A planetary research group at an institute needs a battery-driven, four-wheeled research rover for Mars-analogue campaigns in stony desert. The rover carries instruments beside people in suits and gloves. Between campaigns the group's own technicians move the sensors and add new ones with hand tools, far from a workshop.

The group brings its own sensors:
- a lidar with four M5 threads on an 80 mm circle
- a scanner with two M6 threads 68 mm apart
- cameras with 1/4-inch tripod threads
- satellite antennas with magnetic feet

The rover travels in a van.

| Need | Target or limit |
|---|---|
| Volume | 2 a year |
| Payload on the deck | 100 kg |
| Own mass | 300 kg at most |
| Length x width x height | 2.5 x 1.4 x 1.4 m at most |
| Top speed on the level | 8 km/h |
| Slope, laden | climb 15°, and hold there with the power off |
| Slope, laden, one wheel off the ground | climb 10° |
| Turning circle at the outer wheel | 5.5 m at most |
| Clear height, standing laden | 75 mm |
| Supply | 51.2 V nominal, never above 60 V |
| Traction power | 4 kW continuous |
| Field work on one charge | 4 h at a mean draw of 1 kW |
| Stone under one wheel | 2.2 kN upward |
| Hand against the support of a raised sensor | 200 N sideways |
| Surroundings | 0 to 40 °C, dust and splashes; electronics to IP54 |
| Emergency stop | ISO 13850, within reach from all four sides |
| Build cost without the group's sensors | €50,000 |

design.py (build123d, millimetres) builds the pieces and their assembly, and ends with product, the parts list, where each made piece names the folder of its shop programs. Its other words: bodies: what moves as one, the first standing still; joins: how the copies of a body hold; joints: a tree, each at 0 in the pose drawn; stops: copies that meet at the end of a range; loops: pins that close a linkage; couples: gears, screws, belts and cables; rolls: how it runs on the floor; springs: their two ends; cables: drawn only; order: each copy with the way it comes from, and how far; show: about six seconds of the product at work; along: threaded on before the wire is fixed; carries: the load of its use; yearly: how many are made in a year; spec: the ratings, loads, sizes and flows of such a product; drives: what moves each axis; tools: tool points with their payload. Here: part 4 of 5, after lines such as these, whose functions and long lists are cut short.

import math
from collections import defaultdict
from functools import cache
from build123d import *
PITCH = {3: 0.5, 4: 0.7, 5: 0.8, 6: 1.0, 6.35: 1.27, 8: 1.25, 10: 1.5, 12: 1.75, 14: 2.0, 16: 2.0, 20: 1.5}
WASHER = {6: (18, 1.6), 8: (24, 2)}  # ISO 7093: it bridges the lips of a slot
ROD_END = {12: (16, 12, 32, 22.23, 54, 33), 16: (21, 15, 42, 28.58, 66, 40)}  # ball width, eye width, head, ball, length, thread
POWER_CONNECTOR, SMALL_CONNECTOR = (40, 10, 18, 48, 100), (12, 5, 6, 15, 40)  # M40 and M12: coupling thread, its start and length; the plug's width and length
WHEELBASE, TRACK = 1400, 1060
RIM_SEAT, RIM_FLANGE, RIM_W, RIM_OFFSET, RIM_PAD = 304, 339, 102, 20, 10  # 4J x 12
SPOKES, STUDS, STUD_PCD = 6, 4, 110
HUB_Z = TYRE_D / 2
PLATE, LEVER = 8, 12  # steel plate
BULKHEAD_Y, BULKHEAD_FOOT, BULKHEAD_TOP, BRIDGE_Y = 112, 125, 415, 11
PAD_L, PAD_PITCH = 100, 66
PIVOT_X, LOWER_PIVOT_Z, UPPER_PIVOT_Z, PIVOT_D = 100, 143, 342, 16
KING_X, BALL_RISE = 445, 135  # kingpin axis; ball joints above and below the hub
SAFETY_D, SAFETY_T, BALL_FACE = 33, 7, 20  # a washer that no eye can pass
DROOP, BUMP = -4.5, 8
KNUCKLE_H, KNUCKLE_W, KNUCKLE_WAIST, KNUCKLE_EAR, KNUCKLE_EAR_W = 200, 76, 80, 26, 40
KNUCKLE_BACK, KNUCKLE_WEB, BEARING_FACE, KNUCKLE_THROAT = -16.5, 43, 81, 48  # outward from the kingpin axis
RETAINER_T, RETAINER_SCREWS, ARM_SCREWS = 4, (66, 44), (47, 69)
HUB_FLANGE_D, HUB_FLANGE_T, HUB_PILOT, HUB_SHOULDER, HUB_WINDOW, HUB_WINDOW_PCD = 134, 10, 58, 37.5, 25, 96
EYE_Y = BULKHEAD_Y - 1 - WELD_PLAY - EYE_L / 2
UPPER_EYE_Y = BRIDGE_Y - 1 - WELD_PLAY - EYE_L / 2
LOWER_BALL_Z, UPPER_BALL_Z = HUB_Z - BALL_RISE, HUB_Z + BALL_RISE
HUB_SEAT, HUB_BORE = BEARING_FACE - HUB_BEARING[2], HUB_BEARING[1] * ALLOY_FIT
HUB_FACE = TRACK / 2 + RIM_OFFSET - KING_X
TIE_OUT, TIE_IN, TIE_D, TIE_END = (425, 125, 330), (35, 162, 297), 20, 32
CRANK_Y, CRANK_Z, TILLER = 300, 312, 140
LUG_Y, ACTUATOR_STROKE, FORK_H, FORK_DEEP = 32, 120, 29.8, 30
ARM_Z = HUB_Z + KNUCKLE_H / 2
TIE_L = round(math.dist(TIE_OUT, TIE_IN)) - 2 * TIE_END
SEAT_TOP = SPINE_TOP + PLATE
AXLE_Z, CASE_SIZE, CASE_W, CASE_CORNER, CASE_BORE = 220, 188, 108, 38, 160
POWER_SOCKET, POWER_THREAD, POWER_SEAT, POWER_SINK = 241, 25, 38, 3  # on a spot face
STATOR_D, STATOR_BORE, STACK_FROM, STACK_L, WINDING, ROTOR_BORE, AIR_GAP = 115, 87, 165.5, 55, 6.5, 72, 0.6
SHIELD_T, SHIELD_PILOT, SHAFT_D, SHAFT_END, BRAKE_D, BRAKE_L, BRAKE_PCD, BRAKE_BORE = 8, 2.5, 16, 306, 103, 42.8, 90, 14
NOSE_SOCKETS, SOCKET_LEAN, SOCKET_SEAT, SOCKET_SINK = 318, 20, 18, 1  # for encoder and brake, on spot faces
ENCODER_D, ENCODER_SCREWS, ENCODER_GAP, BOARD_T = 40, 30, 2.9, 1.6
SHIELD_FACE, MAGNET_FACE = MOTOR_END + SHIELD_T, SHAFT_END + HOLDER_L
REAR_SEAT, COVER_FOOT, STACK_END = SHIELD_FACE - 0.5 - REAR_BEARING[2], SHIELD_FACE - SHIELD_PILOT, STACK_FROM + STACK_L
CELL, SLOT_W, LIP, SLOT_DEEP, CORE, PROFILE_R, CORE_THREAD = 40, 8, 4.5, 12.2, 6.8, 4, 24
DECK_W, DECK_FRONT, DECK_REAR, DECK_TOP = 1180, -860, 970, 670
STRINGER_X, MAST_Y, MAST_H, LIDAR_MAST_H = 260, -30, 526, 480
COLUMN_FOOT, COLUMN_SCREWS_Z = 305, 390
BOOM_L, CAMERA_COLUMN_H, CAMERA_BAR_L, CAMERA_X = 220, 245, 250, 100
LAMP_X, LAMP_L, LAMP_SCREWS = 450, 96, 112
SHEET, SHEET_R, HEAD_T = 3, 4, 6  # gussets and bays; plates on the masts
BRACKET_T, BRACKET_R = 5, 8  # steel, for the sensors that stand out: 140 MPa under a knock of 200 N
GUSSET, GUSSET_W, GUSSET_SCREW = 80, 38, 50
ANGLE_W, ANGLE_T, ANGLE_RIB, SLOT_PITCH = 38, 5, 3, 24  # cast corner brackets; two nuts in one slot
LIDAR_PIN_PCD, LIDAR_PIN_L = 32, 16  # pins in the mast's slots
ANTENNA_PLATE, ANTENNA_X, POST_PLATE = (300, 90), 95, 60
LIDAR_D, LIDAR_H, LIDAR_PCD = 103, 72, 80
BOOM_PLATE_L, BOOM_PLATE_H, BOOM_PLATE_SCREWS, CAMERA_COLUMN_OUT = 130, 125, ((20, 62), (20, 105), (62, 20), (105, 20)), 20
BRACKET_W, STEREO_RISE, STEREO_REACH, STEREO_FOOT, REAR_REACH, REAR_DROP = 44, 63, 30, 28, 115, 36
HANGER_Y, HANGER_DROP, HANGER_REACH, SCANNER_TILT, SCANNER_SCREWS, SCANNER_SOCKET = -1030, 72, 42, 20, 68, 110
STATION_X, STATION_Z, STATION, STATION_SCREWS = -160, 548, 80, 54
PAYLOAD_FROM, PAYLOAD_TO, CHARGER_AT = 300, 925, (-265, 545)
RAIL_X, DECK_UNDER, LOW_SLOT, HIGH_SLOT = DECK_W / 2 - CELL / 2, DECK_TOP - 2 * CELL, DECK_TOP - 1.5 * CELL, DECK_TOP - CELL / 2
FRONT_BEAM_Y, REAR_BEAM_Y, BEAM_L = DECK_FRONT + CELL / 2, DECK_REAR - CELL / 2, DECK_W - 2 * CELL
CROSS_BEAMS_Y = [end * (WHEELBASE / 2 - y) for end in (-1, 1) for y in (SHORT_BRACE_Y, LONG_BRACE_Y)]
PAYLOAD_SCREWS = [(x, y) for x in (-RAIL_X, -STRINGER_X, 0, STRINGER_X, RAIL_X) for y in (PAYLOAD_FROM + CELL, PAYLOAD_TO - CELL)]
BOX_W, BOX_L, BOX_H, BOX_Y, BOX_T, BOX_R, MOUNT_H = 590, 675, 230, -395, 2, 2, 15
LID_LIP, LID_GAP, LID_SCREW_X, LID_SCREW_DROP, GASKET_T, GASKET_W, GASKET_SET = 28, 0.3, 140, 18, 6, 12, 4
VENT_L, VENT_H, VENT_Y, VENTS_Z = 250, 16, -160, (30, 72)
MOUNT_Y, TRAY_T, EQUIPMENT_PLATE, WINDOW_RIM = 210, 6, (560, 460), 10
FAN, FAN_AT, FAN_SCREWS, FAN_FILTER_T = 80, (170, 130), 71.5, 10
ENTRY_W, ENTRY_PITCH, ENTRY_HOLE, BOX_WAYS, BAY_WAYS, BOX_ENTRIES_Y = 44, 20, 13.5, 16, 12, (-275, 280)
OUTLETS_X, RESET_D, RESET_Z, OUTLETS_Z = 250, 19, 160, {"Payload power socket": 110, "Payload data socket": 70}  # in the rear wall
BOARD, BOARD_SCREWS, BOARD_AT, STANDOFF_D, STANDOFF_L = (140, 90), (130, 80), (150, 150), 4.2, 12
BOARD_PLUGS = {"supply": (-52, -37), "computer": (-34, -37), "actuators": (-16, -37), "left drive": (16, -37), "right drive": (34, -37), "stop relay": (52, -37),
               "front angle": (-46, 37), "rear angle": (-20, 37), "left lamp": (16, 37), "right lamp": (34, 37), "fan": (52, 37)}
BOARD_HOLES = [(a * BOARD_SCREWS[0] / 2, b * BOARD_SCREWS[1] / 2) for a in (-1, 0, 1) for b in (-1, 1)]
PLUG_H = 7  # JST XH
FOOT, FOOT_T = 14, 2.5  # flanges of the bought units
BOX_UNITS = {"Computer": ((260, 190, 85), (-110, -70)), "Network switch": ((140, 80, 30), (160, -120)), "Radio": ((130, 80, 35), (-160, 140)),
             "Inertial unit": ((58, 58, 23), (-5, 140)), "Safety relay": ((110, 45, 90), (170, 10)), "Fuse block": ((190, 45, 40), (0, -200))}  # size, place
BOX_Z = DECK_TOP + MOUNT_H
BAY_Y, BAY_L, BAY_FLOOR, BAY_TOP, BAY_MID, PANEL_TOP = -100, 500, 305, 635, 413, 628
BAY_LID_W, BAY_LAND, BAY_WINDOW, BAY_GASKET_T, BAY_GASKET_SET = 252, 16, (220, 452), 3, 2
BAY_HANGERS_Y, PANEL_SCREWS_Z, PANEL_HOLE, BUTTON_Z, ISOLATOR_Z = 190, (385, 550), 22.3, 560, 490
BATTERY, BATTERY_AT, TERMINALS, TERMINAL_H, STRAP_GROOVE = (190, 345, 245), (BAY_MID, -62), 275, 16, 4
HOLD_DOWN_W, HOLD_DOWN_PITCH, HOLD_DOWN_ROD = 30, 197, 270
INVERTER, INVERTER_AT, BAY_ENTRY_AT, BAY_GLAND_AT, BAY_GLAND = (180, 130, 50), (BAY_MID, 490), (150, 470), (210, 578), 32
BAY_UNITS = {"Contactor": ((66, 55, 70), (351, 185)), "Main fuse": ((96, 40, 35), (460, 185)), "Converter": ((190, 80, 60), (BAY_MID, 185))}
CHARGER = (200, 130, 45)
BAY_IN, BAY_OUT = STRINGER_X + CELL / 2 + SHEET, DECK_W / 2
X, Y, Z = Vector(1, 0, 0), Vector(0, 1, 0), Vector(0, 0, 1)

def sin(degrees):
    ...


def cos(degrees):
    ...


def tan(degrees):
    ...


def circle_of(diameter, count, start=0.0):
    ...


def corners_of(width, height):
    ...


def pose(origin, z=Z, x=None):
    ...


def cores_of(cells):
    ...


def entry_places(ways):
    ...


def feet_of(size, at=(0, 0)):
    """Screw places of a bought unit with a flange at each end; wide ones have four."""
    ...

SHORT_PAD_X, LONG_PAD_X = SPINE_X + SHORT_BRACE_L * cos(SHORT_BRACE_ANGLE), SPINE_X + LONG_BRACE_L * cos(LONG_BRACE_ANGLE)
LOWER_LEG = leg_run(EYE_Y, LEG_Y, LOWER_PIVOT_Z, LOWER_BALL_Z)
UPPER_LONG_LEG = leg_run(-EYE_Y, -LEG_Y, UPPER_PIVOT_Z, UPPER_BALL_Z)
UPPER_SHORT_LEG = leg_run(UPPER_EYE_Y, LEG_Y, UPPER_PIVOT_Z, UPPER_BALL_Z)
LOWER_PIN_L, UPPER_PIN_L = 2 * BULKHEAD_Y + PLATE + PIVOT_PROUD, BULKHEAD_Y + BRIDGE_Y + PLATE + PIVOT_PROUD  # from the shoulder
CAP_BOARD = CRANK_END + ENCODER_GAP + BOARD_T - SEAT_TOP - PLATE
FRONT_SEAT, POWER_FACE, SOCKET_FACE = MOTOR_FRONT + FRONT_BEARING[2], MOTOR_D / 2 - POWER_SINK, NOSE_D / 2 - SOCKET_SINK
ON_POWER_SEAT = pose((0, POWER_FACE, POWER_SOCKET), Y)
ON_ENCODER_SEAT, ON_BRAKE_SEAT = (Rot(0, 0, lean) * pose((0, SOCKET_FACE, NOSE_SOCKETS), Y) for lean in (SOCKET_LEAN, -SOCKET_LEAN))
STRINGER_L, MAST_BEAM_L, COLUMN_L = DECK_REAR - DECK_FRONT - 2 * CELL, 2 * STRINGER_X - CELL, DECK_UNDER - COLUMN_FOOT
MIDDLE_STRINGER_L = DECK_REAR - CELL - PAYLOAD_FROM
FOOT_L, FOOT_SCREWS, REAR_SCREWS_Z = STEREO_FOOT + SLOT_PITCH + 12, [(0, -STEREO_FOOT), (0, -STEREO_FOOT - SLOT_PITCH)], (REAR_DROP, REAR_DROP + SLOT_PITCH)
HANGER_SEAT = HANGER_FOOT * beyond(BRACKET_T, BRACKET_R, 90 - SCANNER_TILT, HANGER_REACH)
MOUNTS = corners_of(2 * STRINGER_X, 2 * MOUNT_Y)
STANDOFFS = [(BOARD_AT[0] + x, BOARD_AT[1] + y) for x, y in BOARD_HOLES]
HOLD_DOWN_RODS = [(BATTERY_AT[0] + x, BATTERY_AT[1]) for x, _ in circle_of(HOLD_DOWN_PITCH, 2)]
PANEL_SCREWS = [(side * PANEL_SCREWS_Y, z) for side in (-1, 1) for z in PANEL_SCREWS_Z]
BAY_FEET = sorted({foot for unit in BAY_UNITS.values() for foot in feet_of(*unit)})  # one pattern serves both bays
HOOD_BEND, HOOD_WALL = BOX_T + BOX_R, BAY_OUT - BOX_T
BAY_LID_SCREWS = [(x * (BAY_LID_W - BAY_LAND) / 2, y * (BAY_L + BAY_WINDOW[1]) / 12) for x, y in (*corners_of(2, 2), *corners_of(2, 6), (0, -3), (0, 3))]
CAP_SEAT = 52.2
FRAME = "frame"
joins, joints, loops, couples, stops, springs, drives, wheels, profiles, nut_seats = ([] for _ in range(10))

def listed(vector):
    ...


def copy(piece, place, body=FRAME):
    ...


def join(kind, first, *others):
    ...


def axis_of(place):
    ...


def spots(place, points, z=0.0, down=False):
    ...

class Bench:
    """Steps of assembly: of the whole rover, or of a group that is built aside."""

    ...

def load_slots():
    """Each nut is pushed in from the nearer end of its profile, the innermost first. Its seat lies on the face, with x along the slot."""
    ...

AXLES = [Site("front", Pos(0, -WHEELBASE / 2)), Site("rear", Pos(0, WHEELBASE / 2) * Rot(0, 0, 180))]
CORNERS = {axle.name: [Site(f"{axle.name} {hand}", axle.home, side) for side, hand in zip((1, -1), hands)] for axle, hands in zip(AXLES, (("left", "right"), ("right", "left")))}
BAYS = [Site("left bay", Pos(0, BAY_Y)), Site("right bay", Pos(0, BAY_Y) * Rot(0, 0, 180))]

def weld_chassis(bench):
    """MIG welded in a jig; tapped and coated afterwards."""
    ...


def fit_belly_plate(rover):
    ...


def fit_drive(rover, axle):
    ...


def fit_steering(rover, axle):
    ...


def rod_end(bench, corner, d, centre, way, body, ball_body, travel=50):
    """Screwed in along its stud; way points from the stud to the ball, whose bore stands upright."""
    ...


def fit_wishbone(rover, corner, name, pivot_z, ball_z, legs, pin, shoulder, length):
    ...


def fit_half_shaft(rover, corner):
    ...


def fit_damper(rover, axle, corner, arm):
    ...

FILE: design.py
def fit_knuckle(rover, corner):
    bench, body, wheel, out = Bench(corner.body("knuckle set")), corner.body("knuckle"), corner.body("wheel"), corner.way(X)
    on_hub = corner.pose((KING_X, 0, HUB_Z), X, Z)
    knuckle = bench.put("Knuckle", on_hub, body)
    ring, _ = bench.bearing("Hub", on_hub * Pos(0, 0, HUB_SEAT), wheel, body, out, housing=knuckle)
    bench.put("Bearing retainer", on_hub * Pos(0, 0, BEARING_FACE), body)
    bench.screws("Button screw M6x16", spots(on_hub, corners_of(*RETAINER_SCREWS), BEARING_FACE + RETAINER_T), body)
    bench.put("Steering arm", corner.pose((KING_X, 0, ARM_Z + LEVER * (corner.side < 0)), Z * corner.side, X), body, Z)
    bench.screws("Cap screw M10x30", [corner.pose((KING_X + x, 0, ARM_Z + LEVER)) for x in ARM_SCREWS], body)
    studded = Bench(corner.body("hub set"))
    hub = studded.put("Wheel hub", on_hub, wheel)
    join("press", hub, ring, *studded.put_all("Wheel stud", spots(on_hub, circle_of(STUD_PCD, STUDS), HUB_FACE - HUB_FLANGE_T), wheel, -out, 90))
    bench.add(studded, out, 60)
    rover.add(bench, out, 200)
    rover.put("Hub nut", on_hub * Pos(0, 0, HUB_FACE), wheel)
    for way, spacer, z in ((1, "Upper king spacer", ARM_Z + LEVER), (-1, "Lower king spacer", HUB_Z - KNUCKLE_H / 2)):
        rover.put(spacer, corner.pose((KING_X, 0, z), Z * way), body, corner.way(-Y), 120)
        head = corner.pose((KING_X, 0, HUB_Z + way * (BALL_RISE + ROD_END[16][0] / 2 + SAFETY_T)), Z * way)
        rover.put("Safety washer", head * pose((0, 0, 0), -Z), body, Z * way, 30)
        rover.screws("Cap screw M16x80", [head], body)


def bolt_tie_end(rover, corner, ball, spacer, under, screw, lever):
    x, y, z = ball
    rover.put(spacer, corner.pose((x, y, under), -Z), lever, path=[corner.way(Y) * 35, corner.way(X) * 600])
    rover.screws(screw, [corner.pose((x, y, z - ROD_END[12][0] / 2), -Z)], lever)


def fit_tie_rod(rover, corner, crank):
    bench, body, knuckle = Bench(corner.body("tie rod set")), corner.body("tie rod"), corner.body("knuckle")
    outer, inner = Vector(TIE_OUT), Vector(TIE_IN)
    run, middle = (outer - inner).normalized(), (outer + inner) / 2
    bench.put("Tie rod", corner.pose(middle - run * (TIE_L / 2), run), body)
    for centre, way, carrier in ((outer, run, knuckle), (inner, -run, crank)):
        bench.put("Jam nut M12", corner.pose(middle + way * (TIE_L / 2), way), body)
        rod_end(bench, corner, 12, centre, way, body, carrier)
    rover.add(bench, path=[Z * -14, corner.way(Y) * 40, corner.way(X) * 600])
    bolt_tie_end(rover, corner, TIE_IN, "Inner tie spacer", CRANK_Z, "Cap screw M12x35", crank)
    corner.joint("tie rod", "ball", knuckle, body, outer, Z, range={"tilt": [-13, 13], "lean": [-13, 13], "turn": [-45, 45]})
    corner.loop(body, crank, inner, Z, type="ball")


def fit_corner(rover, axle, corner):
    knuckle = corner.body("knuckle")
    corner.joint("suspension", "hinge", FRAME, corner.body("lower arm"), (PIVOT_X, 0, LOWER_PIVOT_Z), -Y, range=[DROOP, BUMP])
    corner.joint("kingpin", "ball", corner.body("lower arm"), knuckle, (KING_X, 0, LOWER_BALL_Z), Z, range={"tilt": [-12, 12], "lean": [-12, 12], "turn": [-32, 32]})
    corner.joint("wheel", "hinge", knuckle, corner.body("wheel"), (TRACK / 2, 0, HUB_Z), X)
    corner.joint("upper arm", "hinge", FRAME, corner.body("upper arm"), (PIVOT_X, 0, UPPER_PIVOT_Z), -Y, range=[DROOP - 1, BUMP + 1])
    corner.loop(corner.body("upper arm"), knuckle, (KING_X, 0, UPPER_BALL_Z), Z, type="ball")
    fit_half_shaft(rover, corner)
    arm = fit_wishbone(rover, corner, "lower arm", LOWER_PIVOT_Z, LOWER_BALL_Z, [("Lower leg", -EYE_Y, Vector(LOWER_LEG.X, -LOWER_LEG.Y, LOWER_LEG.Z)), ("Damper leg", EYE_Y, LOWER_LEG)], "Lower pivot pin", BULKHEAD_Y, LOWER_PIN_L)
    fit_wishbone(rover, corner, "upper arm", UPPER_PIVOT_Z, UPPER_BALL_Z, [("Upper long leg", -EYE_Y, UPPER_LONG_LEG), ("Upper short leg", UPPER_EYE_Y, UPPER_SHORT_LEG)], "Upper pivot pin", BRIDGE_Y, UPPER_PIN_L)
    fit_damper(rover, axle, corner, arm)
    fit_tie_rod(rover, corner, axle.body("bell crank"))
    fit_knuckle(rover, corner)
    bolt_tie_end(rover, corner, TIE_OUT, "Outer tie spacer", ARM_Z, "Cap screw M12x45", knuckle)


def fit_wheel(rover, corner):
    body, place = corner.body("wheel"), corner.pose((TRACK / 2, 0, HUB_Z), X, Z)
    rim, tyre = copy("Rim", place, body), copy("Tyre", place, body)
    rover.step([rim, tyre], corner.way(X), 200)
    rover.put_all("Wheel nut", spots(place, circle_of(STUD_PCD, STUDS), RIM_OFFSET + RIM_PAD), body, travel=60)
    rover.put("Hub cap", place * Pos(0, 0, CAP_SEAT), body, join_to=[rim], by="snap")
    wheels.append([corner.body("wheel"), tyre])


POST_Y = {1: FRONT_BEAM_Y, -1: REAR_BEAM_Y}  # the left post stands at the front, the right one at the rear


def build_deck():
    bench, beam = Bench("deck"), lambda y, z, x=Z, length=BEAM_L: pose((-length / 2, y, z), X, x)
    bench.profile("Front beam", beam(FRONT_BEAM_Y, DECK_TOP - CELL), BEAM_L, 2)
    bench.profile("Boom", pose((0, DECK_FRONT, HIGH_SLOT), -Y, X), BOOM_L)
    bench.washer_screws(8, 60, [pose((0, DECK_FRONT + CELL, HIGH_SLOT), Y)])
    for side in (-1, 1):
        bench.profile("Stringer", pose((side * STRINGER_X, DECK_FRONT + CELL, HIGH_SLOT), Y, Z), STRINGER_L)
    bench.profile("Mast beam", beam(MAST_Y, HIGH_SLOT, Y, MAST_BEAM_L), MAST_BEAM_L, way=Z)
    bench.profile("Lidar mast", Pos(0, MAST_Y, DECK_TOP), LIDAR_MAST_H)
    bench.washer_screws(8, 60, [pose((0, MAST_Y, DECK_TOP - CELL), -Z)])
    bench.profile("Rear beam", beam(REAR_BEAM_Y, DECK_TOP - CELL), BEAM_L, 2, way=Y)
    for y, way in ((DECK_FRONT, -Y), (DECK_REAR, Y)):
        bench.washer_screws(8, 60, [pose((side * STRINGER_X, y, HIGH_SLOT), way) for side in (-1, 1)])
    for y, piece in zip(CROSS_BEAMS_Y, 2 * ("Axle beam", "Brace beam")):
        bench.put(piece, beam(y, LOW_SLOT, Y), way=-Z)
    middle = bench.profile("Middle stringer", pose((0, PAYLOAD_FROM, HIGH_SLOT), Y, Z), MIDDLE_STRINGER_L, way=Z)
    seats = [pose((0, y, DECK_TOP - CELL), -Z, Y) for y in CROSS_BEAMS_Y if y > PAYLOAD_FROM]
    nut_seats.extend(seats)
    bench.washer_screws(6, 50, [seat * Pos(0, 0, CELL) for seat in seats])
    bench.put("Black end cap", pose((0, PAYLOAD_FROM, HIGH_SLOT), -Y), join_to=[middle], by="press")
    for side in (-1, 1):
        bench.washer_screws(8, 60, [pose((side * (STRINGER_X + CELL / 2), MAST_Y, HIGH_SLOT), X * side)])
        brace_corner(bench, (side * CELL / 2, DECK_FRONT, HIGH_SLOT), X * side, -Y)
        brace_corner(bench, (side * CELL / 2, MAST_Y, DECK_TOP), X * side, Z)
        for way in (-1, 1):
            brace_corner(bench, (side * MAST_BEAM_L / 2, MAST_Y + way * CELL / 2, HIGH_SLOT), X * -side, Y * way)
        rail = bench.profile("Side rail", pose((side * RAIL_X, DECK_FRONT, DECK_TOP - CELL), Y, Z), DECK_REAR - DECK_FRONT, 2, way=X * side)
        foot = Vector(side * RAIL_X, POST_Y[side], DECK_TOP)
        bench.put("Slot connector", pose(foot - Z * LIP, -Z, Y), way=Y * -side)
        bench.profile("Post", Pos(foot), MAST_H)
        ends = [(y, z) for y in (FRONT_BEAM_Y, REAR_BEAM_Y) for z in (LOW_SLOT, HIGH_SLOT)]
        bench.washer_screws(8, 60, [pose((side * DECK_W / 2, y, z), X * side) for y, z in ends + [(y, LOW_SLOT) for y in CROSS_BEAMS_Y]])
        for y, way in ((DECK_FRONT, -Y), (DECK_REAR, Y)):
            for piece, z in (("Black end cap", LOW_SLOT), ("Grey end cap", HIGH_SLOT)):
                bench.put(piece, pose((side * RAIL_X, y, z), way), join_to=[rail], by="press")
    return bench


def screw_to_slots(bench, piece, place, spots, way=None, path=None, t=SHEET, clear=10):
    """A sheet or a group, then its screws into the nuts that wait in the slots."""
    nut_seats.extend(spots)
    name = bench.add(piece, way, path=path) if isinstance(piece, Bench) else bench.put(piece, place, way=axis_of(spots[0]) if way is None else way, path=path)
    for spot in spots:
        bench.screws(f"Button screw M6x{2 * ((t + 11) // 2)}", [spot * Pos(0, 0, t)], clear=clear)
    return name


def brace_corner(bench, corner, first, second, slot=None):
    """A cast bracket, whose legs run these two ways; the second leg's slot may run across it."""
    seats = [pose(first * (CELL / 2) + corner, second, first), pose(second * (CELL / 2) + corner, first, second if slot is None else slot)]
    screw_to_slots(bench, "Angle bracket", pose(corner, second, first), seats, first + second, t=ANGLE_T, clear=CELL)


def fit_unit(bench, piece, size, place, path=None):
    bench.put(piece, place, travel=60, path=path)
    bench.screws("Button screw M4x8", spots(place, feet_of(size), FOOT_T), path=path)


def fit_bay(rover, bay):
    """Tray, wall and hood are welded tight all round; everything goes in through the lid's window."""
    bench, out, lift = Bench(bay.name), bay.way(X), Z * 420
    floor, top, on_wall = bay.pose((0, 0, BAY_FLOOR + SHEET)), bay.pose((BAY_MID, 0, BAY_TOP)), lambda x: bay.pose((x, 0, 0), X, Y)
    tray = bench.put("Bay tray", bay.pose((0, 0, BAY_FLOOR)))
    wall = bench.put("Bay wall", on_wall(BAY_IN - SHEET), way=-out, join_to=[tray])
    on_end = bay.pose((INVERTER_AT[0], BAY_L / 2 - SHEET, INVERTER_AT[1]), -Y, X)
    bench.clinch_nuts(6, tray, spots(floor, HOLD_DOWN_RODS, -SHEET, down=True))
    for seat, feet in ((floor, BAY_FEET), (on_end, feet_of(INVERTER))):
        join("stake", tray, *bench.put_all("Blind clinch nut M4", spots(seat, feet, -SHEET, down=True), travel=10))
    hooded = Bench(bay.body("hood"))
    hood = hooded.put("Bay hood", bay.pose((0, 0, BAY_TOP), -Z, Y))
    join("stake", hood, *hooded.put_all("Blind clinch nut", spots(top, BAY_LID_SCREWS, -BOX_T, down=True), travel=10))
    hooded.clinch_nuts(5, hood, [bay.pose((HOOD_WALL, y, z), -X) for y, z in PANEL_SCREWS])
    bench.add(hooded, out + Z, 200)
    join("weld", hood, tray, wall)
    bench.put("Bay cable entry", bay.pose((BAY_IN - SHEET, *BAY_ENTRY_AT), -X, Z), join_to=[wall], by="snap")
    bench.put("Gland M32", bay.pose((BAY_IN - SHEET, *BAY_GLAND_AT), -X))
    bench.put("Gland nut", bay.pose((BAY_IN, *BAY_GLAND_AT), X), path=[out * 60, bay.way(-Y) * 60, lift])
    for piece in (("Contactor", "Main fuse") if bay is BAYS[0] else ("Converter",)):
        size, (x, y) = BAY_UNITS[piece]
        fit_unit(bench, piece, size, floor * Pos(x, y), [lift])
    fit_unit(bench, "Motor controller", INVERTER, on_end, [bay.way(-Y) * 60, lift])
    screw_to_slots(rover, bench, None, [bay.pose((BAY_IN - SHEET, side * BAY_HANGERS_Y, HIGH_SLOT), X, Y) for side in (-1, 1)], path=[out * 2, Z * -100, out * 400])

    screw_to_slots(rover, "Side panel", on_wall(BAY_OUT), [bay.pose((BAY_OUT, side * BAY_HANGERS_Y, LOW_SLOT), X, Y) for side in (-1, 1)], out, t=BOX_T)
    rover.screws("Button screw M5x8", [bay.pose((BAY_OUT + BOX_T, y, z), X) for y, z in PANEL_SCREWS])
    rover.put("Stop label", bay.pose((BAY_OUT + BOX_T, 0, BUTTON_Z), X))
    for front, back, z, label in (("Isolator knob", "Isolator", ISOLATOR_Z, 0), ("Stop button", "Stop contacts", BUTTON_Z, 1)):
        rover.put(front, bay.pose((BAY_OUT + BOX_T + label, 0, z), X))
        rover.put(back, bay.pose((HOOD_WALL, 0, z), -X), path=[out * -110, lift])
    rover.put("Battery", floor * Pos(*BATTERY_AT), path=[bay.way(Y) * 12, lift])
    rover.put_all("Hold-down rod", spots(floor, HOLD_DOWN_RODS, HOLD_DOWN_ROD - SHEET - 4), travel=400)
    rover.put("Hold-down bar", floor * Pos(*BATTERY_AT, BATTERY[2] - STRAP_GROOVE), travel=150)
    rover.put_all("Lock nut M6", spots(floor, HOLD_DOWN_RODS, BATTERY[2] - STRAP_GROOVE + HEAD_T), travel=150)
    lid = Bench(bay.body("lid"))
    cover = lid.put("Bay lid", top * Pos(0, 0, BAY_GASKET_SET))
    lid.put("Bay gasket", top * Pos(0, 0, BAY_GASKET_SET - BAY_GASKET_T), way=-Z, join_to=[cover], by="glue")
    rover.add(lid, Z, 80)
    rover.screws("Button screw M5x12", spots(top, BAY_LID_SCREWS, BAY_GASKET_SET + BOX_T))


def fit_masts(rover):
    rover.profile("Post", Pos(0, REAR_BEAM_Y, DECK_TOP), MAST_H)
    rover.washer_screws(8, 100, [pose((0, REAR_BEAM_Y, DECK_UNDER), -Z)])
    for side in (-1, 1):
        brace_corner(rover, (side * CELL / 2, REAR_BEAM_Y, DECK_TOP), X * side, Z)
    top = Pos(0, MAST_Y, DECK_TOP + LIDAR_MAST_H)
    plate = rover.put("Lidar plate", top)
    join("press", plate, *rover.put_all("Lidar pin", spots(top, circle_of(LIDAR_PIN_PCD, 2), PLATE - LIDAR_PIN_L)))
    rover.screws("Sunk screw M8x25", [top * Pos(0, 0, PLATE)])
    rover.step([copy(piece, top * Pos(0, 0, PLATE)) for piece in ("Lidar", "Lidar window")], Z)
    for spot in spots(top, circle_of(LIDAR_PCD, 4), down=True):
        rover.screws("Cap screw M5x16", [spot])
    top = Pos(0, REAR_BEAM_Y, DECK_TOP + MAST_H)
    plate = rover.put("Antenna plate", top)
    rover.screws("Cap screw M8x25", [top * Pos(0, 0, HEAD_T)])
    join("glue", plate, *rover.put_all("Radio antenna", spots(top, circle_of(2 * ANTENNA_X, 2), HEAD_T)))

    for side, y in POST_Y.items():
        corner, top = Vector(side * (RAIL_X - CELL / 2), y, DECK_TOP), Pos(side * RAIL_X, y, DECK_TOP + MAST_H)
        screw_to_slots(rover, "Gusset", pose(corner - Y * side * (GUSSET_W / 2), Y * side, X * -side),
                       [pose(corner - X * side * GUSSET_SCREW), pose(corner + Z * GUSSET_SCREW, X * -side, Z)], Z - X * side)
        plate = rover.put("Post plate", top)
        rover.screws("Sunk screw M8x25", [top * Pos(0, 0, PLATE)])
        rover.put("Satellite antenna", top * Pos(0, 0, PLATE), join_to=[plate], by="magnet")

    seat = Pos(0, DECK_REAR, DECK_TOP + STEREO_RISE - BRACKET_T)
    screw_to_slots(rover, "Rear bracket", seat, [seat * pose((0, 0, z), Y, Z) for z in REAR_SCREWS_Z], t=BRACKET_T)
    rover.put("Stereo camera", seat * Pos(0, REAR_REACH, BRACKET_T) * Rot(0, 0, 180))
    rover.put("Short camera screw", seat * pose((0, REAR_REACH, 0), -Z), travel=25)


COLUMN_Y, BOOM_END = DECK_FRONT - CAMERA_COLUMN_OUT, DECK_FRONT - BOOM_L
CAMERA_Y, CAMERA_Z = COLUMN_Y - CELL, DECK_TOP + CAMERA_COLUMN_H
STEREO_SEAT = pose((0, BOOM_END + 4, DECK_TOP), Z, -X)
HANGER = pose((0, HANGER_Y, DECK_TOP - CELL), -Z, X)
STATIONS = [pose((STATION_X, DECK_FRONT, STATION_Z), -Y, X), pose((-STATION_X, DECK_REAR, STATION_Z), Y, -X)]


def fit_nose(rover):
    rover.put("Nose column", Pos(0, FRONT_BEAM_Y, COLUMN_FOOT), path=[Y * -15, X * 700])
    rover.washer_screws(8, 50, [pose((x, DECK_FRONT, COLUMN_SCREWS_Z), -Y) for x, _ in cores_of(2)])
    rover.washer_screws(8, 100, [Pos(x, FRONT_BEAM_Y, DECK_TOP) for x, _ in cores_of(2)])
    column = rover.profile("Camera column", Pos(0, COLUMN_Y, DECK_TOP), CAMERA_COLUMN_H)
    for side in (-1, 1):
        lamp = pose((side * LAMP_X, DECK_FRONT, HIGH_SLOT), -Y)
        screw_to_slots(rover, "Lamp", lamp, spots(lamp, circle_of(LAMP_SCREWS, 2)))
        screw_to_slots(rover, "Boom plate", pose((side * (CELL + SHEET) / 2 + SHEET / 2, DECK_FRONT, DECK_TOP - CELL), -X, -Y),
                       [pose((side * CELL / 2, DECK_FRONT - y, DECK_TOP - CELL + z), X * side, Z if z > CELL else Y) for y, z in BOOM_PLATE_SCREWS])
    face = pose((0, COLUMN_Y - CELL / 2, CAMERA_Z - CELL / 2), -Y, Z)
    nut_seats.append(face)
    bar = rover.profile("Camera bar", pose((-CAMERA_BAR_L / 2, CAMERA_Y, CAMERA_Z - CELL / 2), X, Y), CAMERA_BAR_L, way=-Y)
    rover.washer_screws(6, 50, [face * Pos(0, 0, CELL)])
    brace_corner(rover, (0, COLUMN_Y - CELL / 2, CAMERA_Z - CELL), -Z, -Y, X)
    for side in (-1, 1):
        rover.put("Camera", Pos(side * CAMERA_X, CAMERA_Y, CAMERA_Z))
        rover.put("Long camera screw", pose((side * CAMERA_X, CAMERA_Y, CAMERA_Z - CELL), -Z), travel=60)
        rover.put("Grey end cap", pose((side * CAMERA_BAR_L / 2, CAMERA_Y, CAMERA_Z - CELL / 2), X * side), join_to=[bar], by="press")
    rover.put("Grey end cap", Pos(0, COLUMN_Y, CAMERA_Z), join_to=[column], by="press")

    screw_to_slots(rover, "Stereo bracket", STEREO_SEAT, [STEREO_SEAT * pose((x, y, 0), Z, Y) for x, y in FOOT_SCREWS], t=BRACKET_T)
    rover.put("Stereo camera", STEREO_SEAT * Pos(0, STEREO_REACH, STEREO_RISE) * Rot(0, 0, 180))
    rover.put("Short camera screw", STEREO_SEAT * pose((0, STEREO_REACH, STEREO_RISE - BRACKET_T), -Z), travel=25)
    screw_to_slots(rover, "Scanner hanger", HANGER, [HANGER * pose((x, y, 0), Z, Y) for x, y in FOOT_SCREWS], t=BRACKET_T)
    seat = HANGER * HANGER_SEAT * pose((0, 0, 0), -Z)
    rover.step([copy(piece, seat) for piece in ("Scanner", "Scanner window")], axis_of(seat), 100)
    rover.screws("Button screw M6x16", spots(seat, circle_of(SCANNER_SCREWS, 2), -BRACKET_T, down=True))
    rover.put("Black end cap", pose((0, BOOM_END, HIGH_SLOT), -Y), join_to=["Boom-1"], by="press")

    for k, place in enumerate(STATIONS, 1):
        station = Bench(f"stop station {k}")
        station.put("Station plate", place)
        station.step([copy("Stop station", place * Pos(0, 0, SHEET)), copy("Station head", place * Pos(0, 0, SHEET + 53))], axis_of(place))
        station.screws("Button screw M4x10", spots(place, [(x, -STATION / 4) for x, _ in circle_of(STATION_SCREWS, 2)], down=True))
        screw_to_slots(rover, station, None, spots(place, [(x, LOW_SLOT - STATION_Z) for x, _ in circle_of(STATION_SCREWS, 2)]), axis_of(place))


BOX = Pos(0, BOX_Y, BOX_Z)
ON_PLATE = BOX * Pos(0, 0, BOX_T + TRAY_T)
BOARD_SEAT = BOX * Pos(*BOARD_AT, BOX_T + STANDOFF_L)
REAR_WALL = {piece: BOX * pose((OUTLETS_X, BOX_L / 2, z), Y) for piece, z in {"Reset button": RESET_Z, **OUTLETS_Z}.items()}


def fit_box(rover):
    tub, plate, lid = Bench("box"), Bench("equipment"), Bench("lid")
    box = tub.put("Box tub", BOX)
    on_wall = lambda x, y, out: BOX * pose((x * LID_SCREW_X, y * (BOX_L / 2 + out), BOX_H - LID_SCREW_DROP), Y * y)
    for side in (-1, 1):
        join("stake", box, *tub.put_all("Blind clinch nut", [on_wall(x, side, -BOX_T) * pose((0, 0, 0), -Z) for x in (-1, 1)], travel=10))
        tub.put("Filter mat", BOX * pose((side * (BOX_W / 2 - BOX_T), VENT_Y, sum(VENTS_Z) / 2), X * -side), travel=10, join_to=[box], by="glue")
    join("snap", box, *tub.put_all("Box cable entry", spots(BOX, [(0, y) for y in BOX_ENTRIES_Y], down=True)))
    fan = BOX * pose((FAN_AT[0], BOX_L / 2 - BOX_T, FAN_AT[1]), -Y)
    tub.put("Fan", fan)
    tub.put("Fan filter", BOX * pose((FAN_AT[0], BOX_L / 2, FAN_AT[1]), Y, -X))
    tub.screws("Button screw M4x20", spots(fan, corners_of(FAN_SCREWS, FAN_SCREWS), -BOX_T - FAN_FILTER_T, down=True))
    for piece, seat in REAR_WALL.items():
        tub.put(piece, seat)
        tub.put("Socket nut" if piece in OUTLETS_Z else "Reset nut", seat * pose((0, 0, -BOX_T), -Z))
    tub.put_all("Socket cap", [REAR_WALL[piece] for piece in OUTLETS_Z])

    base = plate.put("Equipment plate", BOX * Pos(0, 0, BOX_T))
    join("press", base, *plate.put_all("Standoff", spots(BOX, STANDOFFS, BOX_T), way=-Z))
    plate.put("Controller board", BOARD_SEAT)
    plate.screws("Cap screw M3x6", spots(BOARD_SEAT, BOARD_HOLES, BOARD_T))
    for piece, (size, (x, y)) in BOX_UNITS.items():
        fit_unit(plate, piece, size, ON_PLATE * Pos(x, y))

    feet = [BOX * pose((x, y, -MOUNT_H), Z, Y) for x, y in MOUNTS]
    nut_seats.extend(feet)
    rover.put_all("Rubber mount", feet)
    rover.add(tub, path=[Z * 20, X * 1000])
    rover.add(plate, Z, 300)
    rover.put_all("Button screw M6x14", spots(ON_PLATE, MOUNTS), travel=260)
    cover = lid.put("Box lid", BOX * pose((0, 0, BOX_H), -Z))
    lid.put("Lid gasket", BOX * pose((0, 0, BOX_H - BOX_T), -Z), join_to=[cover], by="glue")
    rover.add(lid, path=[Z * 40, X * -1000])
    for side in (-1, 1):
        rover.put_all("Thumb screw", [on_wall(x, side, BOX_T + LID_GAP) for x in (-1, 1)], travel=20)


rover = Bench()
weld_chassis(rover)
for axle in AXLES:
    fit_steering(rover, axle)
    fit_drive(rover, axle)
    for corner in CORNERS[axle.name]:
        fit_corner(rover, axle, corner)
fit_belly_plate(rover)
rover.add(build_deck(), Z, 200)
rover.washer_screws(8, 50, [Pos(side * pad + x, y, DECK_UNDER + CELL) for y, pad in zip(CROSS_BEAMS_Y, 2 * (SHORT_PAD_X, LONG_PAD_X)) for side in (-1, 1) for x, _ in circle_of(PAD_PITCH, 2)])
for bay in BAYS:
    fit_bay(rover, bay)
fit_masts(rover)
fit_nose(rover)
for axle in AXLES:
    for piece, seat in (("Power plug", ON_POWER_SEAT), ("Encoder plug", ON_ENCODER_SEAT), ("Brake plug", ON_BRAKE_SEAT)):
        rover.put(piece, axle.pose((0, 0, AXLE_Z), -Y, X) * seat, travel=40)
payload = Bench("payload deck")
payload.clinch_nuts(4, payload.put("Payload plate", Pos(0, 0, DECK_TOP)), spots(Location(), feet_of(CHARGER, CHARGER_AT), DECK_TOP, down=True))
fit_unit(payload, "Charger", CHARGER, Pos(*CHARGER_AT, DECK_TOP + SHEET))
screw_to_slots(rover, payload, None, [pose((x, y, DECK_TOP), Z, Y) for x, y in PAYLOAD_SCREWS], Z)
fit_box(rover)
for pair in CORNERS.values():
    for corner in pair:
        fit_wheel(rover, corner)
load_slots()


# ======== Harness
# In box and bays the leads end at their sockets without plugs; their ties, one every 200 along the profiles, are left out

TRACTION, FEED, SIGNAL, LIGHT, COAX = 9.5, 7, 6, 4, 3  # 25 mm2; 2 x 2.5 mm2 with two thin pairs; multi-core; thin multi-core; aerial
MOTOR_LEAD, PHASE, PAIR = 19, 5.5, 2  # screened, 3 x 10 mm2 with a pair for the thermistor; one of its cores; the pair
UNDER_DECK, IN_DECK, ON_DECK = DECK_UNDER - 8, DECK_UNDER + CELL + 6, DECK_TOP + 7  # levels at which leads are tied along the profiles
BOX_LOOM = BOX_Z + 125
free_holes = {end: [Vector(x, BOX_Y + at + y, BOX_Z) for x, y in entry_places(BOX_WAYS)] for end, at in zip(("front", "rear"), BOX_ENTRIES_Y)}
ports_taken = defaultdict(int)


def lay(d, corners, colour="black", starts_on=FRAME):
    """Straight runs from corner to corner, with bends of a little over three diameters."""
    points = [Vector(corner) for corner in corners]
    ways = [(b - a).normalized() for a, b in zip(points, points[1:])]
    through = [(points[0], ways[0])]
    for corner, before, after in zip(points[1:], ways, ways[1:]):
        lead = 3.1 * d * tan(before.get_angle(after) / 2)
        through += [(corner - before * lead, before), (corner + after * lead, after)] if lead > 0.5 else [(corner, after)]
    through.append((points[-1], ways[-1]))
    cables.append({"d": d, "finish": f"{colour} rubber", "through": [[FRAME if k else starts_on, listed(at), listed(way)] for k, (at, way) in enumerate(through)]})


def port(name):
    """A plug of the controller board, or the next free socket on top of a unit in the box."""
    if name in BOARD_PLUGS:
        return (BOARD_SEAT * Pos(*BOARD_PLUGS[name], BOARD_T + PLUG_H)).position
    (length, _, high), (x, y) = BOX_UNITS[name]
    row, k = divmod(ports_taken[name], length // 16)
    ports_taken[name] += 1
    return (ON_PLATE * Pos(x - length / 2 + 10 + 15 * k, y - 8 + 16 * row, high)).position


def loom(start, end):
    """Up from the start, across the box above its units, and down to the end."""
    level = BOX_LOOM + 10 * (len(cables) % 8)
    return [start, (start.X, start.Y, level), (end.X, end.Y, level), end]


def to_box(d, corners, end, name, level=UNDER_DECK, colour="black", starts_on=FRAME):
    """From a device along its corners, then on one level to the next free hole of an entry plate, and on to its socket."""
    entry = free_holes[end].pop(0)
    lay(d, [*corners, (entry.X, entry.Y, level), *loom(entry, port(name))], colour, starts_on)


def through_wall(bay, row, z, lead):
    """Out through one of a bay's entry holes, from a corner so far inside its wall to one as far outside."""
    y = BAY_ENTRY_AT[0] + row * ENTRY_PITCH / 2
    return [bay.point(BAY_IN + way * lead, y, BAY_ENTRY_AT[1] + z * ENTRY_PITCH / 2) for way in (1, -1)]


def from_controller(bay, row, z, lead):
    inside, outside = through_wall(bay, row, z, lead)
    return [Vector(inside.X, bay.point(0, BAY_L / 2 - SHEET - INVERTER[2], 0).Y, inside.Z), inside, outside]


def above(point, z):
    return Vector(point.X, point.Y, z)


def unit_top(bay, name, x, y=0):
    (_, _, high), at = BAY_UNITS[name]
    return bay.point(at[0] + x, at[1] + y, BAY_FLOOR + SHEET + high)


def terminal(bay, pole):
    """A battery's plus (1) or minus (-1)."""
    return bay.point(BATTERY_AT[0] - BATTERY[0] / 4, BATTERY_AT[1] + pole * TERMINALS / 2, BAY_FLOOR + SHEET + BATTERY[2] + TERMINAL_H)


def controller(bay, x, side, y=0):
    """On a motor controller's top (1) or underside (-1)."""
    return bay.point(INVERTER_AT[0] + x, BAY_GLAND_AT[0] + y, INVERTER_AT[1] + side * INVERTER[1] / 2)


def rise(point, z):
    return [point, above(point, z)]


def wire_bays():
    left, right = BAYS
    crown, low = BAY_TOP - 35, BAY_FLOOR + 90
    isolator = lambda bay, y, z: bay.point(HOOD_WALL - 24, y, ISOLATOR_Z + z)
    across = lambda there, here: [*there, (there[-1].X, here[-1].Y, here[-1].Z), *here[-2::-1]]

    for bay in BAYS:  # each battery's plus goes straight to its isolator, and nothing is tapped ahead of it
        lay(TRACTION, [*rise(terminal(bay, 1), crown), bay.point(BAY_OUT - 65, -140, crown), isolator(bay, -80, 10), isolator(bay, -31, 10)], "red")
    lay(TRACTION, [*rise(isolator(left, 15, -31), low), *rise(unit_top(left, "Main fuse", 30), low)[::-1]], "red")
    lay(TRACTION, [*rise(unit_top(left, "Main fuse", -30), low + 15), *rise(unit_top(left, "Contactor", 15, -15), low + 15)[::-1]], "red")
    lay(TRACTION, rise(unit_top(left, "Contactor", 0, 22), controller(left, 0, -1).Z), "red")
    for z, lead, colour in ((-1, 90, "red"), (1, 75, "black")):  # plus and minus, from one motor controller to the other
        lay(TRACTION, across(from_controller(left, -1, z, lead), from_controller(right, -1, z, lead)), colour)
    series, far = through_wall(left, -1, 5, 42), through_wall(right, -1, 5, 42)
    lay(TRACTION, [*across([*rise(terminal(left, -1), crown), above(series[0], crown), *series], far), isolator(right, BAY_ENTRY_AT[0] - ENTRY_PITCH / 2, 10), isolator(right, 31, 10)], "red")
    lay(TRACTION, [*rise(terminal(right, -1), crown + 14), *rise(controller(right, 50, 1), crown + 14)[::-1]])

    lay(LIGHT, rise(unit_top(left, "Main fuse", 0, 16), controller(left, 0, -1).Z), "red")  # the key lead: logic and precharge of both controllers
    lay(LIGHT, across(from_controller(left, -1, -3, 105), from_controller(right, -1, -3, 105)), "red")
    out, into = through_wall(left, -1, -5, 30), through_wall(right, -1, -5, 30)
    fused, converter = unit_top(left, "Main fuse", -10, -12), unit_top(right, "Converter", -60, -30)
    lay(SIGNAL, across([*rise(fused, low - 10), above(out[0], low - 10) + X * 60, out[0] + X * 20, out[1]], [*rise(converter, into[0].Z), into[0] - X * 15, into[1]]), "red")
    lay(SIGNAL, rise(unit_top(right, "Converter", 40, 22), controller(right, 0, -1).Z))
    out = through_wall(right, 1, -5, 40)
    to_box(TRACTION, [*rise(unit_top(right, "Converter", 0, BAY_ENTRY_AT[0] + ENTRY_PITCH / 2 - BAY_UNITS["Converter"][1][1]), out[0].Z), *rise(out[1], UNDER_DECK - 24)], "rear", "Fuse block", UNDER_DECK - 24, "red")
    out = through_wall(left, 1, -3, 60)
    plus, minus = [*rise(unit_top(left, "Main fuse", 10, -12), out[0].Z), *out], from_controller(left, 1, 1, 46)
    for x, start, colour in ((65, plus, "red"), (80, minus, "black")):  # to the charger
        edge, level = Vector(CHARGER_AT[0] + x, CHARGER_AT[1] - CHARGER[1] / 2, DECK_TOP + 20), UNDER_DECK - 30
        lay(LIGHT, [*start, above(start[-1], level), *rise(Vector(edge.X, PAYLOAD_FROM - 25, level), edge.Z), edge], colour)
    out = through_wall(left, 1, -5, 20)
    to_box(LIGHT, [*rise(unit_top(left, "Contactor", -20, -22), out[0].Z), out[0], *rise(out[1], UNDER_DECK)], "rear", "Safety relay")

    for bay, end in zip(BAYS, ("rear", "front")):
        out, contacts = through_wall(bay, 1, -1, 28), bay.point(HOOD_WALL - 30, 16, BUTTON_Z)
        to_box(LIGHT, [contacts, *rise(Vector(contacts.X, out[0].Y, contacts.Z), out[0].Z), *rise(out[1], UNDER_DECK)], end, "Safety relay")
        for row, lead, socket in ((1, 54, bay.name.replace("bay", "drive")), (-1, 70, "Safety relay")):  # CAN; torque off, ready and the brake's return
            control = from_controller(bay, row, 3, lead)
            to_box(SIGNAL, [*control, above(control[-1], UNDER_DECK)], end, socket)


def wire_motor(axle, bay):
    on_motor, level = axle.pose((0, 0, AXLE_Z), -Y, X), BAY_GLAND_AT[1]
    at = lambda x, y, z, seat=Location(): (on_motor * seat * Pos(x, y, z)).position
    tail = lambda seat, connector, further: at(0, 0, connector[1] + connector[4] + further, seat)
    split, turn = bay.point(BAY_IN + 12, *BAY_GLAND_AT), axle.point(-70, -POWER_SOCKET, level)
    lay(MOTOR_LEAD, [split, (turn.X, split.Y, level), turn, tail(ON_POWER_SEAT, POWER_CONNECTOR, 75), tail(ON_POWER_SEAT, POWER_CONNECTOR, 0)])
    stem, winding = POWER_FACE - 8, (STATOR_D + STATOR_BORE) / 4 - 1
    for k, (d, angle, z) in enumerate(((PHASE, 35, 4), (PHASE, 145, 4), (PHASE, 170, 9), (PAIR, 90, -5))):  # the cores, at both ends of the lead
        y, end = (k - 1.5) * 4, (winding * cos(angle), winding * sin(angle))
        lay(d, [split + bay.way(Y) * y, *rise(controller(bay, 18 * k - 75, 1, y), level)[::-1]], "orange")
        lay(d, [at(4 * cos(angle), stem, POWER_SOCKET + z), at(*end, POWER_SOCKET + z), at(*end, STACK_END + WINDING)], "orange")

    climb = lambda seat, side: [tail(seat, SMALL_CONNECTOR, 0), tail(seat, SMALL_CONNECTOR, 40), axle.point(side * 60, -POWER_SOCKET - 20, BULKHEAD_TOP), axle.point(side * 92, 20 - POWER_SOCKET, UNDER_DECK)]
    lay(SIGNAL, [*from_controller(bay, 1, 5, 125), axle.point(-92, CRANK_Y + 30, UNDER_DECK), *climb(ON_ENCODER_SEAT, -1)[::-1]])
    to_box(LIGHT, [*climb(ON_BRAKE_SEAT, 1), axle.point(92, -BULKHEAD_Y, UNDER_DECK)], axle.name, "Safety relay")
    lay(COAX, [at(0, 0, -5, ON_ENCODER_SEAT), at(0, 0, ENCODER_D / 2 - SOCKET_FACE, ON_ENCODER_SEAT)], "grey")
    coil = at(0, 0, -16, ON_BRAKE_SEAT)
    lay(1.5, [at(0, 0, -5, ON_BRAKE_SEAT), coil, coil + axle.way(Y) * (NOSE_SOCKETS - SHIELD_FACE - BRAKE_L)], "grey")

def wire_running_gear():
    for axle, bay in zip(AXLES, BAYS[::-1]):
        wire_motor(axle, bay)
        socket = axle.point(TILLER, WHEELBASE / 2 - LUG_Y - 55, CRANK_Z + LEVER / 2 + 30)
        to_box(FEED, [socket, above(socket, UNDER_DECK - 12)], axle.name, "Fuse block", UNDER_DECK - 12, starts_on=axle.body("actuator"))
        socket = axle.point(0, CRANK_Y + ENCODER_D / 2, SEAT_TOP + PLATE + CAP_BOARD - 3)
        bend = socket + axle.way(Y) * 35
        to_box(LIGHT, [socket, bend, above(bend, UNDER_DECK)], axle.name, f"{axle.name} angle")


def wire_sensors():
    gap, back = DECK_FRONT + CELL + 30, DECK_REAR + 14  # up between the front beam and the box; down behind the rear beam
    over_front_beam = lambda x: [(x, gap, ON_DECK + 5), (x, gap, IN_DECK)]
    round_rear_beam = lambda x, z: [(x, back, z), (x, back, UNDER_DECK)]
    for side, hand in ((-1, "right"), (1, "left")):
        z, x = CAMERA_Z + 22, side * CAMERA_X
        to_box(5, [(x, CAMERA_Y + 24, z), (x, DECK_FRONT + 5, z), (side * 8, DECK_FRONT + 5, z), (side * 8, DECK_FRONT + 5, ON_DECK + 5), *over_front_beam(side * 8)], "front", "Network switch", IN_DECK)
        x, y = side * (LAMP_X - LAMP_L / 4), DECK_FRONT - 4
        to_box(COAX, [(x, y, HIGH_SLOT - 9), (x, y, UNDER_DECK), (x, gap - 20, UNDER_DECK), (side * 100, gap - 20, UNDER_DECK)], "front", f"{hand} lamp")
        x, top = side * ANTENNA_X, DECK_TOP + MAST_H
        to_box(COAX, [(x, REAR_BEAM_Y, top + HEAD_T), (x, REAR_BEAM_Y, top - 14), (side * 25, REAR_BEAM_Y, top - 14), (side * 25, REAR_BEAM_Y, DECK_TOP + CELL + 10), *round_rear_beam(side * 27, DECK_TOP + CELL + 10)], "rear", "Radio")
    top = DECK_TOP + MAST_H + PLATE + 6
    for side, x, y, end in ((1, 44, FRONT_BEAM_Y, "front"), (-1, -70, REAR_BEAM_Y, "rear")):
        down = [(side * RAIL_X, y + side * 24, top), (side * RAIL_X, y + side * 35, top), (side * RAIL_X, y + side * 35, top - 40), (side * RAIL_X, y + side * 22, top - 80), (side * RAIL_X, y + side * 22, ON_DECK), (x, y + side * 26, ON_DECK)]
        to_box(COAX, down + ([(x, gap, ON_DECK), (x, gap, IN_DECK)] if side > 0 else round_rear_beam(x, ON_DECK)), end, "Radio", IN_DECK if side > 0 else UNDER_DECK)
    z, y = DECK_TOP + STEREO_RISE + 15, STEREO_SEAT.position.Y - STEREO_REACH + 16.5
    to_box(LIGHT, [(-30, y, z), (-30, y + 35, z), (-30, y + 35, ON_DECK + 5), *over_front_beam(-30)], "front", "Computer", IN_DECK)
    to_box(LIGHT, [(34, DECK_REAR + REAR_REACH - 16.5, z), *round_rear_beam(34, z)], "rear", "Computer")
    socket = HANGER * HANGER_SEAT * pose((0, 0, 0), -Z) * Rot(0, 0, SCANNER_SOCKET)
    to_box(SIGNAL, [(socket * Pos(78, 0, 30)).position, (socket * Pos(105, 0, 30)).position, (54, DECK_FRONT - 30, UNDER_DECK), (54, gap, UNDER_DECK)], "front", "Network switch")
    z, y = DECK_TOP + LIDAR_MAST_H + PLATE + 10, MAST_Y + CELL / 2 + 4
    to_box(SIGNAL, [(0, MAST_Y + LIDAR_D / 2, z), (0, MAST_Y + LIDAR_D / 2 + 20, z), (0, MAST_Y + LIDAR_D / 2 + 20, z - 45), (0, y, z - 110), (0, y, LOW_SLOT)], "rear", "Network switch", LOW_SLOT)
    for place, end in zip(STATIONS, ("front", "rear")):
        at = lambda x, y, z: (place * Pos(x, y, z)).position
        drop, level = -STATION / 2 - 25, UNDER_DECK - STATION_Z
        to_box(5, [at(0, -STATION / 2, 15), at(0, drop, 15), at(0, drop, -CELL - 10), at(0, level, -CELL - 10)], end, "Safety relay")


def wire_box():
    for d, start, ends in ((FEED, "Fuse block", ("Computer",)), (LIGHT, "Fuse block", ("Network switch", "Radio", "Safety relay", "supply", "actuators")),
                           (SIGNAL, "Network switch", ("Computer", "Radio")), (LIGHT, "Computer", ("Inertial unit", "computer")), (LIGHT, "Safety relay", ("stop relay",))):
        for end in ends:
            lay(d, loom(port(start), port(end)), "grey")
    for seat, depth, bend, unit in zip(REAR_WALL.values(), (20, 5, 5), (36, 46, 56), ("Safety relay", "Fuse block", "Network switch")):
        start, turn = ((seat * Pos(0, 0, -z)).position for z in (depth, bend))
        lay(LIGHT, [start, *rise(turn, BOX_LOOM + 70), *rise(port(unit), BOX_LOOM + 70)[::-1]], "grey")
    fan = (BOX * Pos(FAN_AT[0] + 30, BOX_L / 2 - BOX_T - 12, FAN_AT[1] - FAN / 2)).position
    lay(COAX, [port("fan"), above(port("fan"), fan.Z - 20), above(fan, fan.Z - 20), fan], "grey")


# Supply rails
#   51.2 V, 100 Ah: two 25.6 V batteries in series, each with its isolator on its plus, so that either knob cuts everything. Plus runs from
#     the left isolator through the 150 A fuse and the contactor to both motor controllers (25 mm2). Each controller is set to draw 40 A,
#     and 65 A for ten seconds; with the converter's 18 A the pack gives 98 A and 148 A, of the 100 A and 200 A that it may.
#     A key lead behind a 5 A fuse feeds the controllers' logic and precharge. The charger has its plus behind a 15 A fuse, and its own minus.
#   24 V, 40 A and 12 V, 4 A: the converter, behind a 30 A fuse, to the fuse block in the box (6 mm2). 24 V feeds the actuators, computer,
#     switch, radio, safety relay and brakes, 30 A at most, and the payload's socket, 5 A; 12 V the controller board, lamps and fan.
#     The switch feeds cameras, lidar and scanner by PoE, and gives the payload its data socket.
#   No rail is tied to the chassis. The charger's mains side has its own fuse and earth, and is plugged in only at rest.
#   3.3 V, 0.1 A: the controller board's regulator, for its processor and the two steering sensors.
# Loads and inputs
#   Front motor: right motor controller; 58 A rated and 98 A peak in each phase, and the thermistor, by one lead and its M40 plug. Rear motor: left one.
#   Each motor's encoder board: 5 V from its controller, and A, B, index and angle back as RS-422 pairs, by a screened lead and an M12 plug.
#   Each brake, 24 V 1.3 A: its own lead and M12 plug. Its plus comes through the safety relay, its minus through its controller's brake output.
#   Steering actuators: their own drivers, 10 A each, with CAN and enable, from the fuse block. Steering sensors: the controller board, SPI.
#   Four stop buttons: two channels each into the safety relay. Its contacts open both brake coils, both torque-off inputs of the controllers,
#     the contactor's coil and the actuators' enable. It closes again only on the reset button, when the contactor's mirror contact shows it
#     open and both controllers report their precharge done.
#   Lamps and fan: three low-side switches of the controller board. Motor controllers and computer: its CAN bus.
#   Stereo cameras and inertial unit: the computer, USB. Two satellite and two radio antennas: the radio, coaxial.
cables = []
wire_bays()
wire_running_gear()
wire_sensors()
wire_box()

# ======== Pieces

STEEL, ALUMINIUM, SHEET_ALUMINIUM, PROFILE_ALUMINIUM = "structural steel S355", "aluminium 6061-T6", "aluminium 5052-H32", "aluminium 6063-T6"
CHASSIS_GREY, ZINC, ANODISED, GREY_ANODISED = "#85858a paint", "zinc steel", "#c4c6ca anodised aluminium", "#8a898e anodised aluminium"
WHEEL = "alloy wheel 4J x 12, 4 x 110, with tubeless tyre 145/70 R12"
HALF_SHAFT = "telescopic half-shaft with two constant-velocity joints and boots, 450 N m"
COIL_OVER = "coil-over damper 300 mm, eyes 10, spring 108 N/mm, free length 198"
ACTUATOR = "electric ball-screw linear actuator 24 V, 2000 N, 65 mm/s, stroke 120, CAN, holding brake"
BEVEL_SET = "crown wheel and pinion set, module 2.5, 60 and 12 teeth"
DIFFERENTIAL_SET = "differential bevel gear set, module 3, 18 and 12 teeth"
MOTOR = "frameless brushless motor 115 x 55, 48 V, 8.8 N m up to 3000 rpm, 24 N m peak, thermistor"
BRAKE = "spring-applied holding brake 24 N m, 24 V 30 W, bore 14, 103 x 42.8, with release screws"
BALL_JOINT_NAME = "spherical plain bearing 16 x 32 x 21, ISO 12240-1 series K, stainless, PTFE-lined, 110 kN radial, 22 kN axial"
LIDAR, SCANNER = "sixteen-line lidar, PoE 8 W", "multi-layer laser scanner, PoE 13 W"
STOP_STATION, STOP_BUTTON, ISOLATOR = "emergency stop station 80 x 80, 2 NC", "panel emergency stop 22 mm, 2 NC", "battery isolator 58 V 200 A"
SCREW_STANDARDS = {"Cap": "ISO4762", "Button": "ISO7380", "Sunk": "ISO10642"}


def made(folder, material, finish, **more):
    return {"folder": folder, "material": material, "finish": finish, **more}


def bought(name, material=None, finish=None, grams=None, threads=None, **more):
    return {key: value for key, value in {"bought": name, "material": material, "finish": finish, "grams": grams, "threads": threads, **more}.items() if value}


def thread(male, d, start, end, pitch=None):
    return {"male": male, "d": d, "pitch": pitch or PITCH[d], "from": listed(start), "to": listed(end)}


def washer_screw(d, length):
    name = f"button head screw M{d} x {length} with captive washer {WASHER[d][0]} x {WASHER[d][1]}"
    return bought(name, "steel, class 10.9", "zinc steel", threads=[thread(True, d, (0, 0, 0), (0, 0, WASHER[d][1] - length))])


def blind_threads(d, points, z, depth):
    return [thread(False, d, (x, y, z), (x, y, z + depth)) for x, y in points]


def panel_socket(name, grams, connector=SMALL_CONNECTOR, stem=12, reach=5, pitch=1):
    coupling, start, length, *_ = connector
    return bought(name, "brass", "nickel", grams, [thread(True, stem, (0, 0, 0), (0, 0, -reach), 1.5), thread(True, coupling, (0, 0, start - 1), (0, 0, start + length), pitch)])


def cable_plug(name, grams, connector=SMALL_CONNECTOR, pitch=1):
    coupling, start, length, *_ = connector
    return bought(name, "zinc and PA6", "black plastic", grams, [thread(False, coupling, (0, 0, start), (0, 0, start + length), pitch)])


pieces = {
    "Upper spine": made("upper_spine", STEEL, CHASSIS_GREY),
    "Lower spine": made("lower_spine", STEEL, CHASSIS_GREY),
    "Nose bulkhead": made("nose_bulkhead", STEEL, CHASSIS_GREY),
    "Inner bulkhead": made("inner_bulkhead", STEEL, CHASSIS_GREY),
    "Pivot bridge": made("pivot_bridge", STEEL, CHASSIS_GREY),
    "Damper tower": made("damper_tower", STEEL, CHASSIS_GREY),
    "Centre bulkhead": made("centre_bulkhead", STEEL, CHASSIS_GREY),
    "Actuator lug": made("actuator_lug", STEEL, CHASSIS_GREY),
    "Lug rib": made("lug_rib", STEEL, CHASSIS_GREY),
    "Crank seat": made("crank_seat", STEEL, CHASSIS_GREY),
    "Short brace": made("short_brace", STEEL, CHASSIS_GREY),
    "Long brace": made("long_brace", STEEL, CHASSIS_GREY),
    "Deck pad": made("deck_pad", STEEL, CHASSIS_GREY),
    "Belly plate": made("belly_plate", SHEET_ALUMINIUM, "aluminium"),
    "Lower leg": made("lower_leg", STEEL, CHASSIS_GREY),
    "Damper leg": made("damper_leg", STEEL, CHASSIS_GREY),
    "Upper long leg": made("upper_long_leg", STEEL, CHASSIS_GREY),
    "Upper short leg": made("upper_short_leg", STEEL, CHASSIS_GREY),
    "Arm eye": made("arm_eye", STEEL, CHASSIS_GREY),
    "Arm apex": made("arm_apex", STEEL, CHASSIS_GREY),
    "Ball housing": made("ball_housing", STEEL, CHASSIS_GREY),
    "Clevis saddle": made("clevis_saddle", STEEL, CHASSIS_GREY),
    "Damper clevis": made("damper_clevis", STEEL, CHASSIS_GREY),
    "Lower pivot pin": made("lower_pivot_pin", "hardened shaft steel", "chrome"),
    "Upper pivot pin": made("upper_pivot_pin", "hardened shaft steel", "chrome"),
    "Wheel hub": made("wheel_hub", "steel C45", ZINC),
    "Lower king spacer": made("lower_king_spacer", "steel C45", ZINC),
    "Upper king spacer": made("upper_king_spacer", "steel C45", ZINC),
    "Safety washer": made("safety_washer", "steel C45", ZINC),
    "Steering stop": made("steering_stop", "steel C45", ZINC),
    "Tie rod": made("tie_rod", ALUMINIUM, GREY_ANODISED),
    "Outer tie spacer": made("outer_tie_spacer", "steel C45", ZINC),
    "Inner tie spacer": made("inner_tie_spacer", "steel C45", ZINC),
    "Bearing retainer": made("bearing_retainer", STEEL, ZINC),
    "Steering arm": made("steering_arm", STEEL, ZINC),
    "Bell crank": made("bell_crank", STEEL, ZINC),
    "Post plate": made("post_plate", STEEL, ZINC),
    "Stereo bracket": made("stereo_bracket", STEEL, ZINC),
    "Rear bracket": made("rear_bracket", STEEL, ZINC),
    "Scanner hanger": made("scanner_hanger", STEEL, ZINC),
    "Crank shaft": made("crank_shaft", "stainless steel 303", "stainless steel"),
    "Knuckle": made("knuckle", ALUMINIUM, GREY_ANODISED),
    "Crank housing": made("crank_housing", ALUMINIUM, GREY_ANODISED),
    "Gear case": made("gear_case", ALUMINIUM, GREY_ANODISED),
    "Side cover": made("side_cover", ALUMINIUM, GREY_ANODISED),
    "Case spacer": made("case_spacer", ALUMINIUM, GREY_ANODISED),
    "Pinion housing": made("pinion_housing", ALUMINIUM, GREY_ANODISED),
    "Motor housing": made("motor_housing", ALUMINIUM, GREY_ANODISED),
    "Brake cover": made("brake_cover", ALUMINIUM, GREY_ANODISED),
    "Rotor hub": made("rotor_hub", ALUMINIUM, "aluminium"),
    "Rotor spacer": made("rotor_spacer", ALUMINIUM, "aluminium"),
    "Magnet holder": made("magnet_holder", ALUMINIUM, "aluminium"),
    "Sensor cap": made("sensor_cap", "PA12", "black plastic"),
    "Encoder board": made("encoder_board", "FR4", "green"),
    "Motor encoder board": made("motor_board", "FR4", "green"),
    "Controller board": made("controller_board", "FR4", "green"),
    "Differential cup": made("differential_cup", "steel C45", "steel"),
    "Differential lid": made("differential_lid", "steel C45", "steel"),
    "Outer plate": made("outer_plate", "spring steel", "steel"),
    "Inner plate": made("inner_plate", "phosphor bronze", "bronze"),
    "Thrust washer": made("thrust_washer", "phosphor bronze", "bronze"),
    "Spider seat": made("spider_seat", "phosphor bronze", "bronze"),
    "Thrust block": made("thrust_block", "steel C45", "steel"),
    "Bearing spacer": made("bearing_spacer", "steel C45", "steel"),
    "Clamp washer": made("clamp_washer", "steel C45", "steel"),
    "Planet carrier": made("planet_carrier", "alloy steel 42CrMo4", "steel"),
    "End shield": made("end_shield", "steel C45", ZINC),
    "Planet": made("planet", "case-hardening steel 16MnCr5", "steel"),
    "Planet pin": made("planet_pin", "case-hardening steel 16MnCr5", "steel"),
    "Motor shaft": made("motor_shaft", "case-hardening steel 16MnCr5", "steel"),
    "Side rail": made("side_rail", PROFILE_ALUMINIUM, ANODISED),
    "Front beam": made("front_beam", PROFILE_ALUMINIUM, ANODISED),
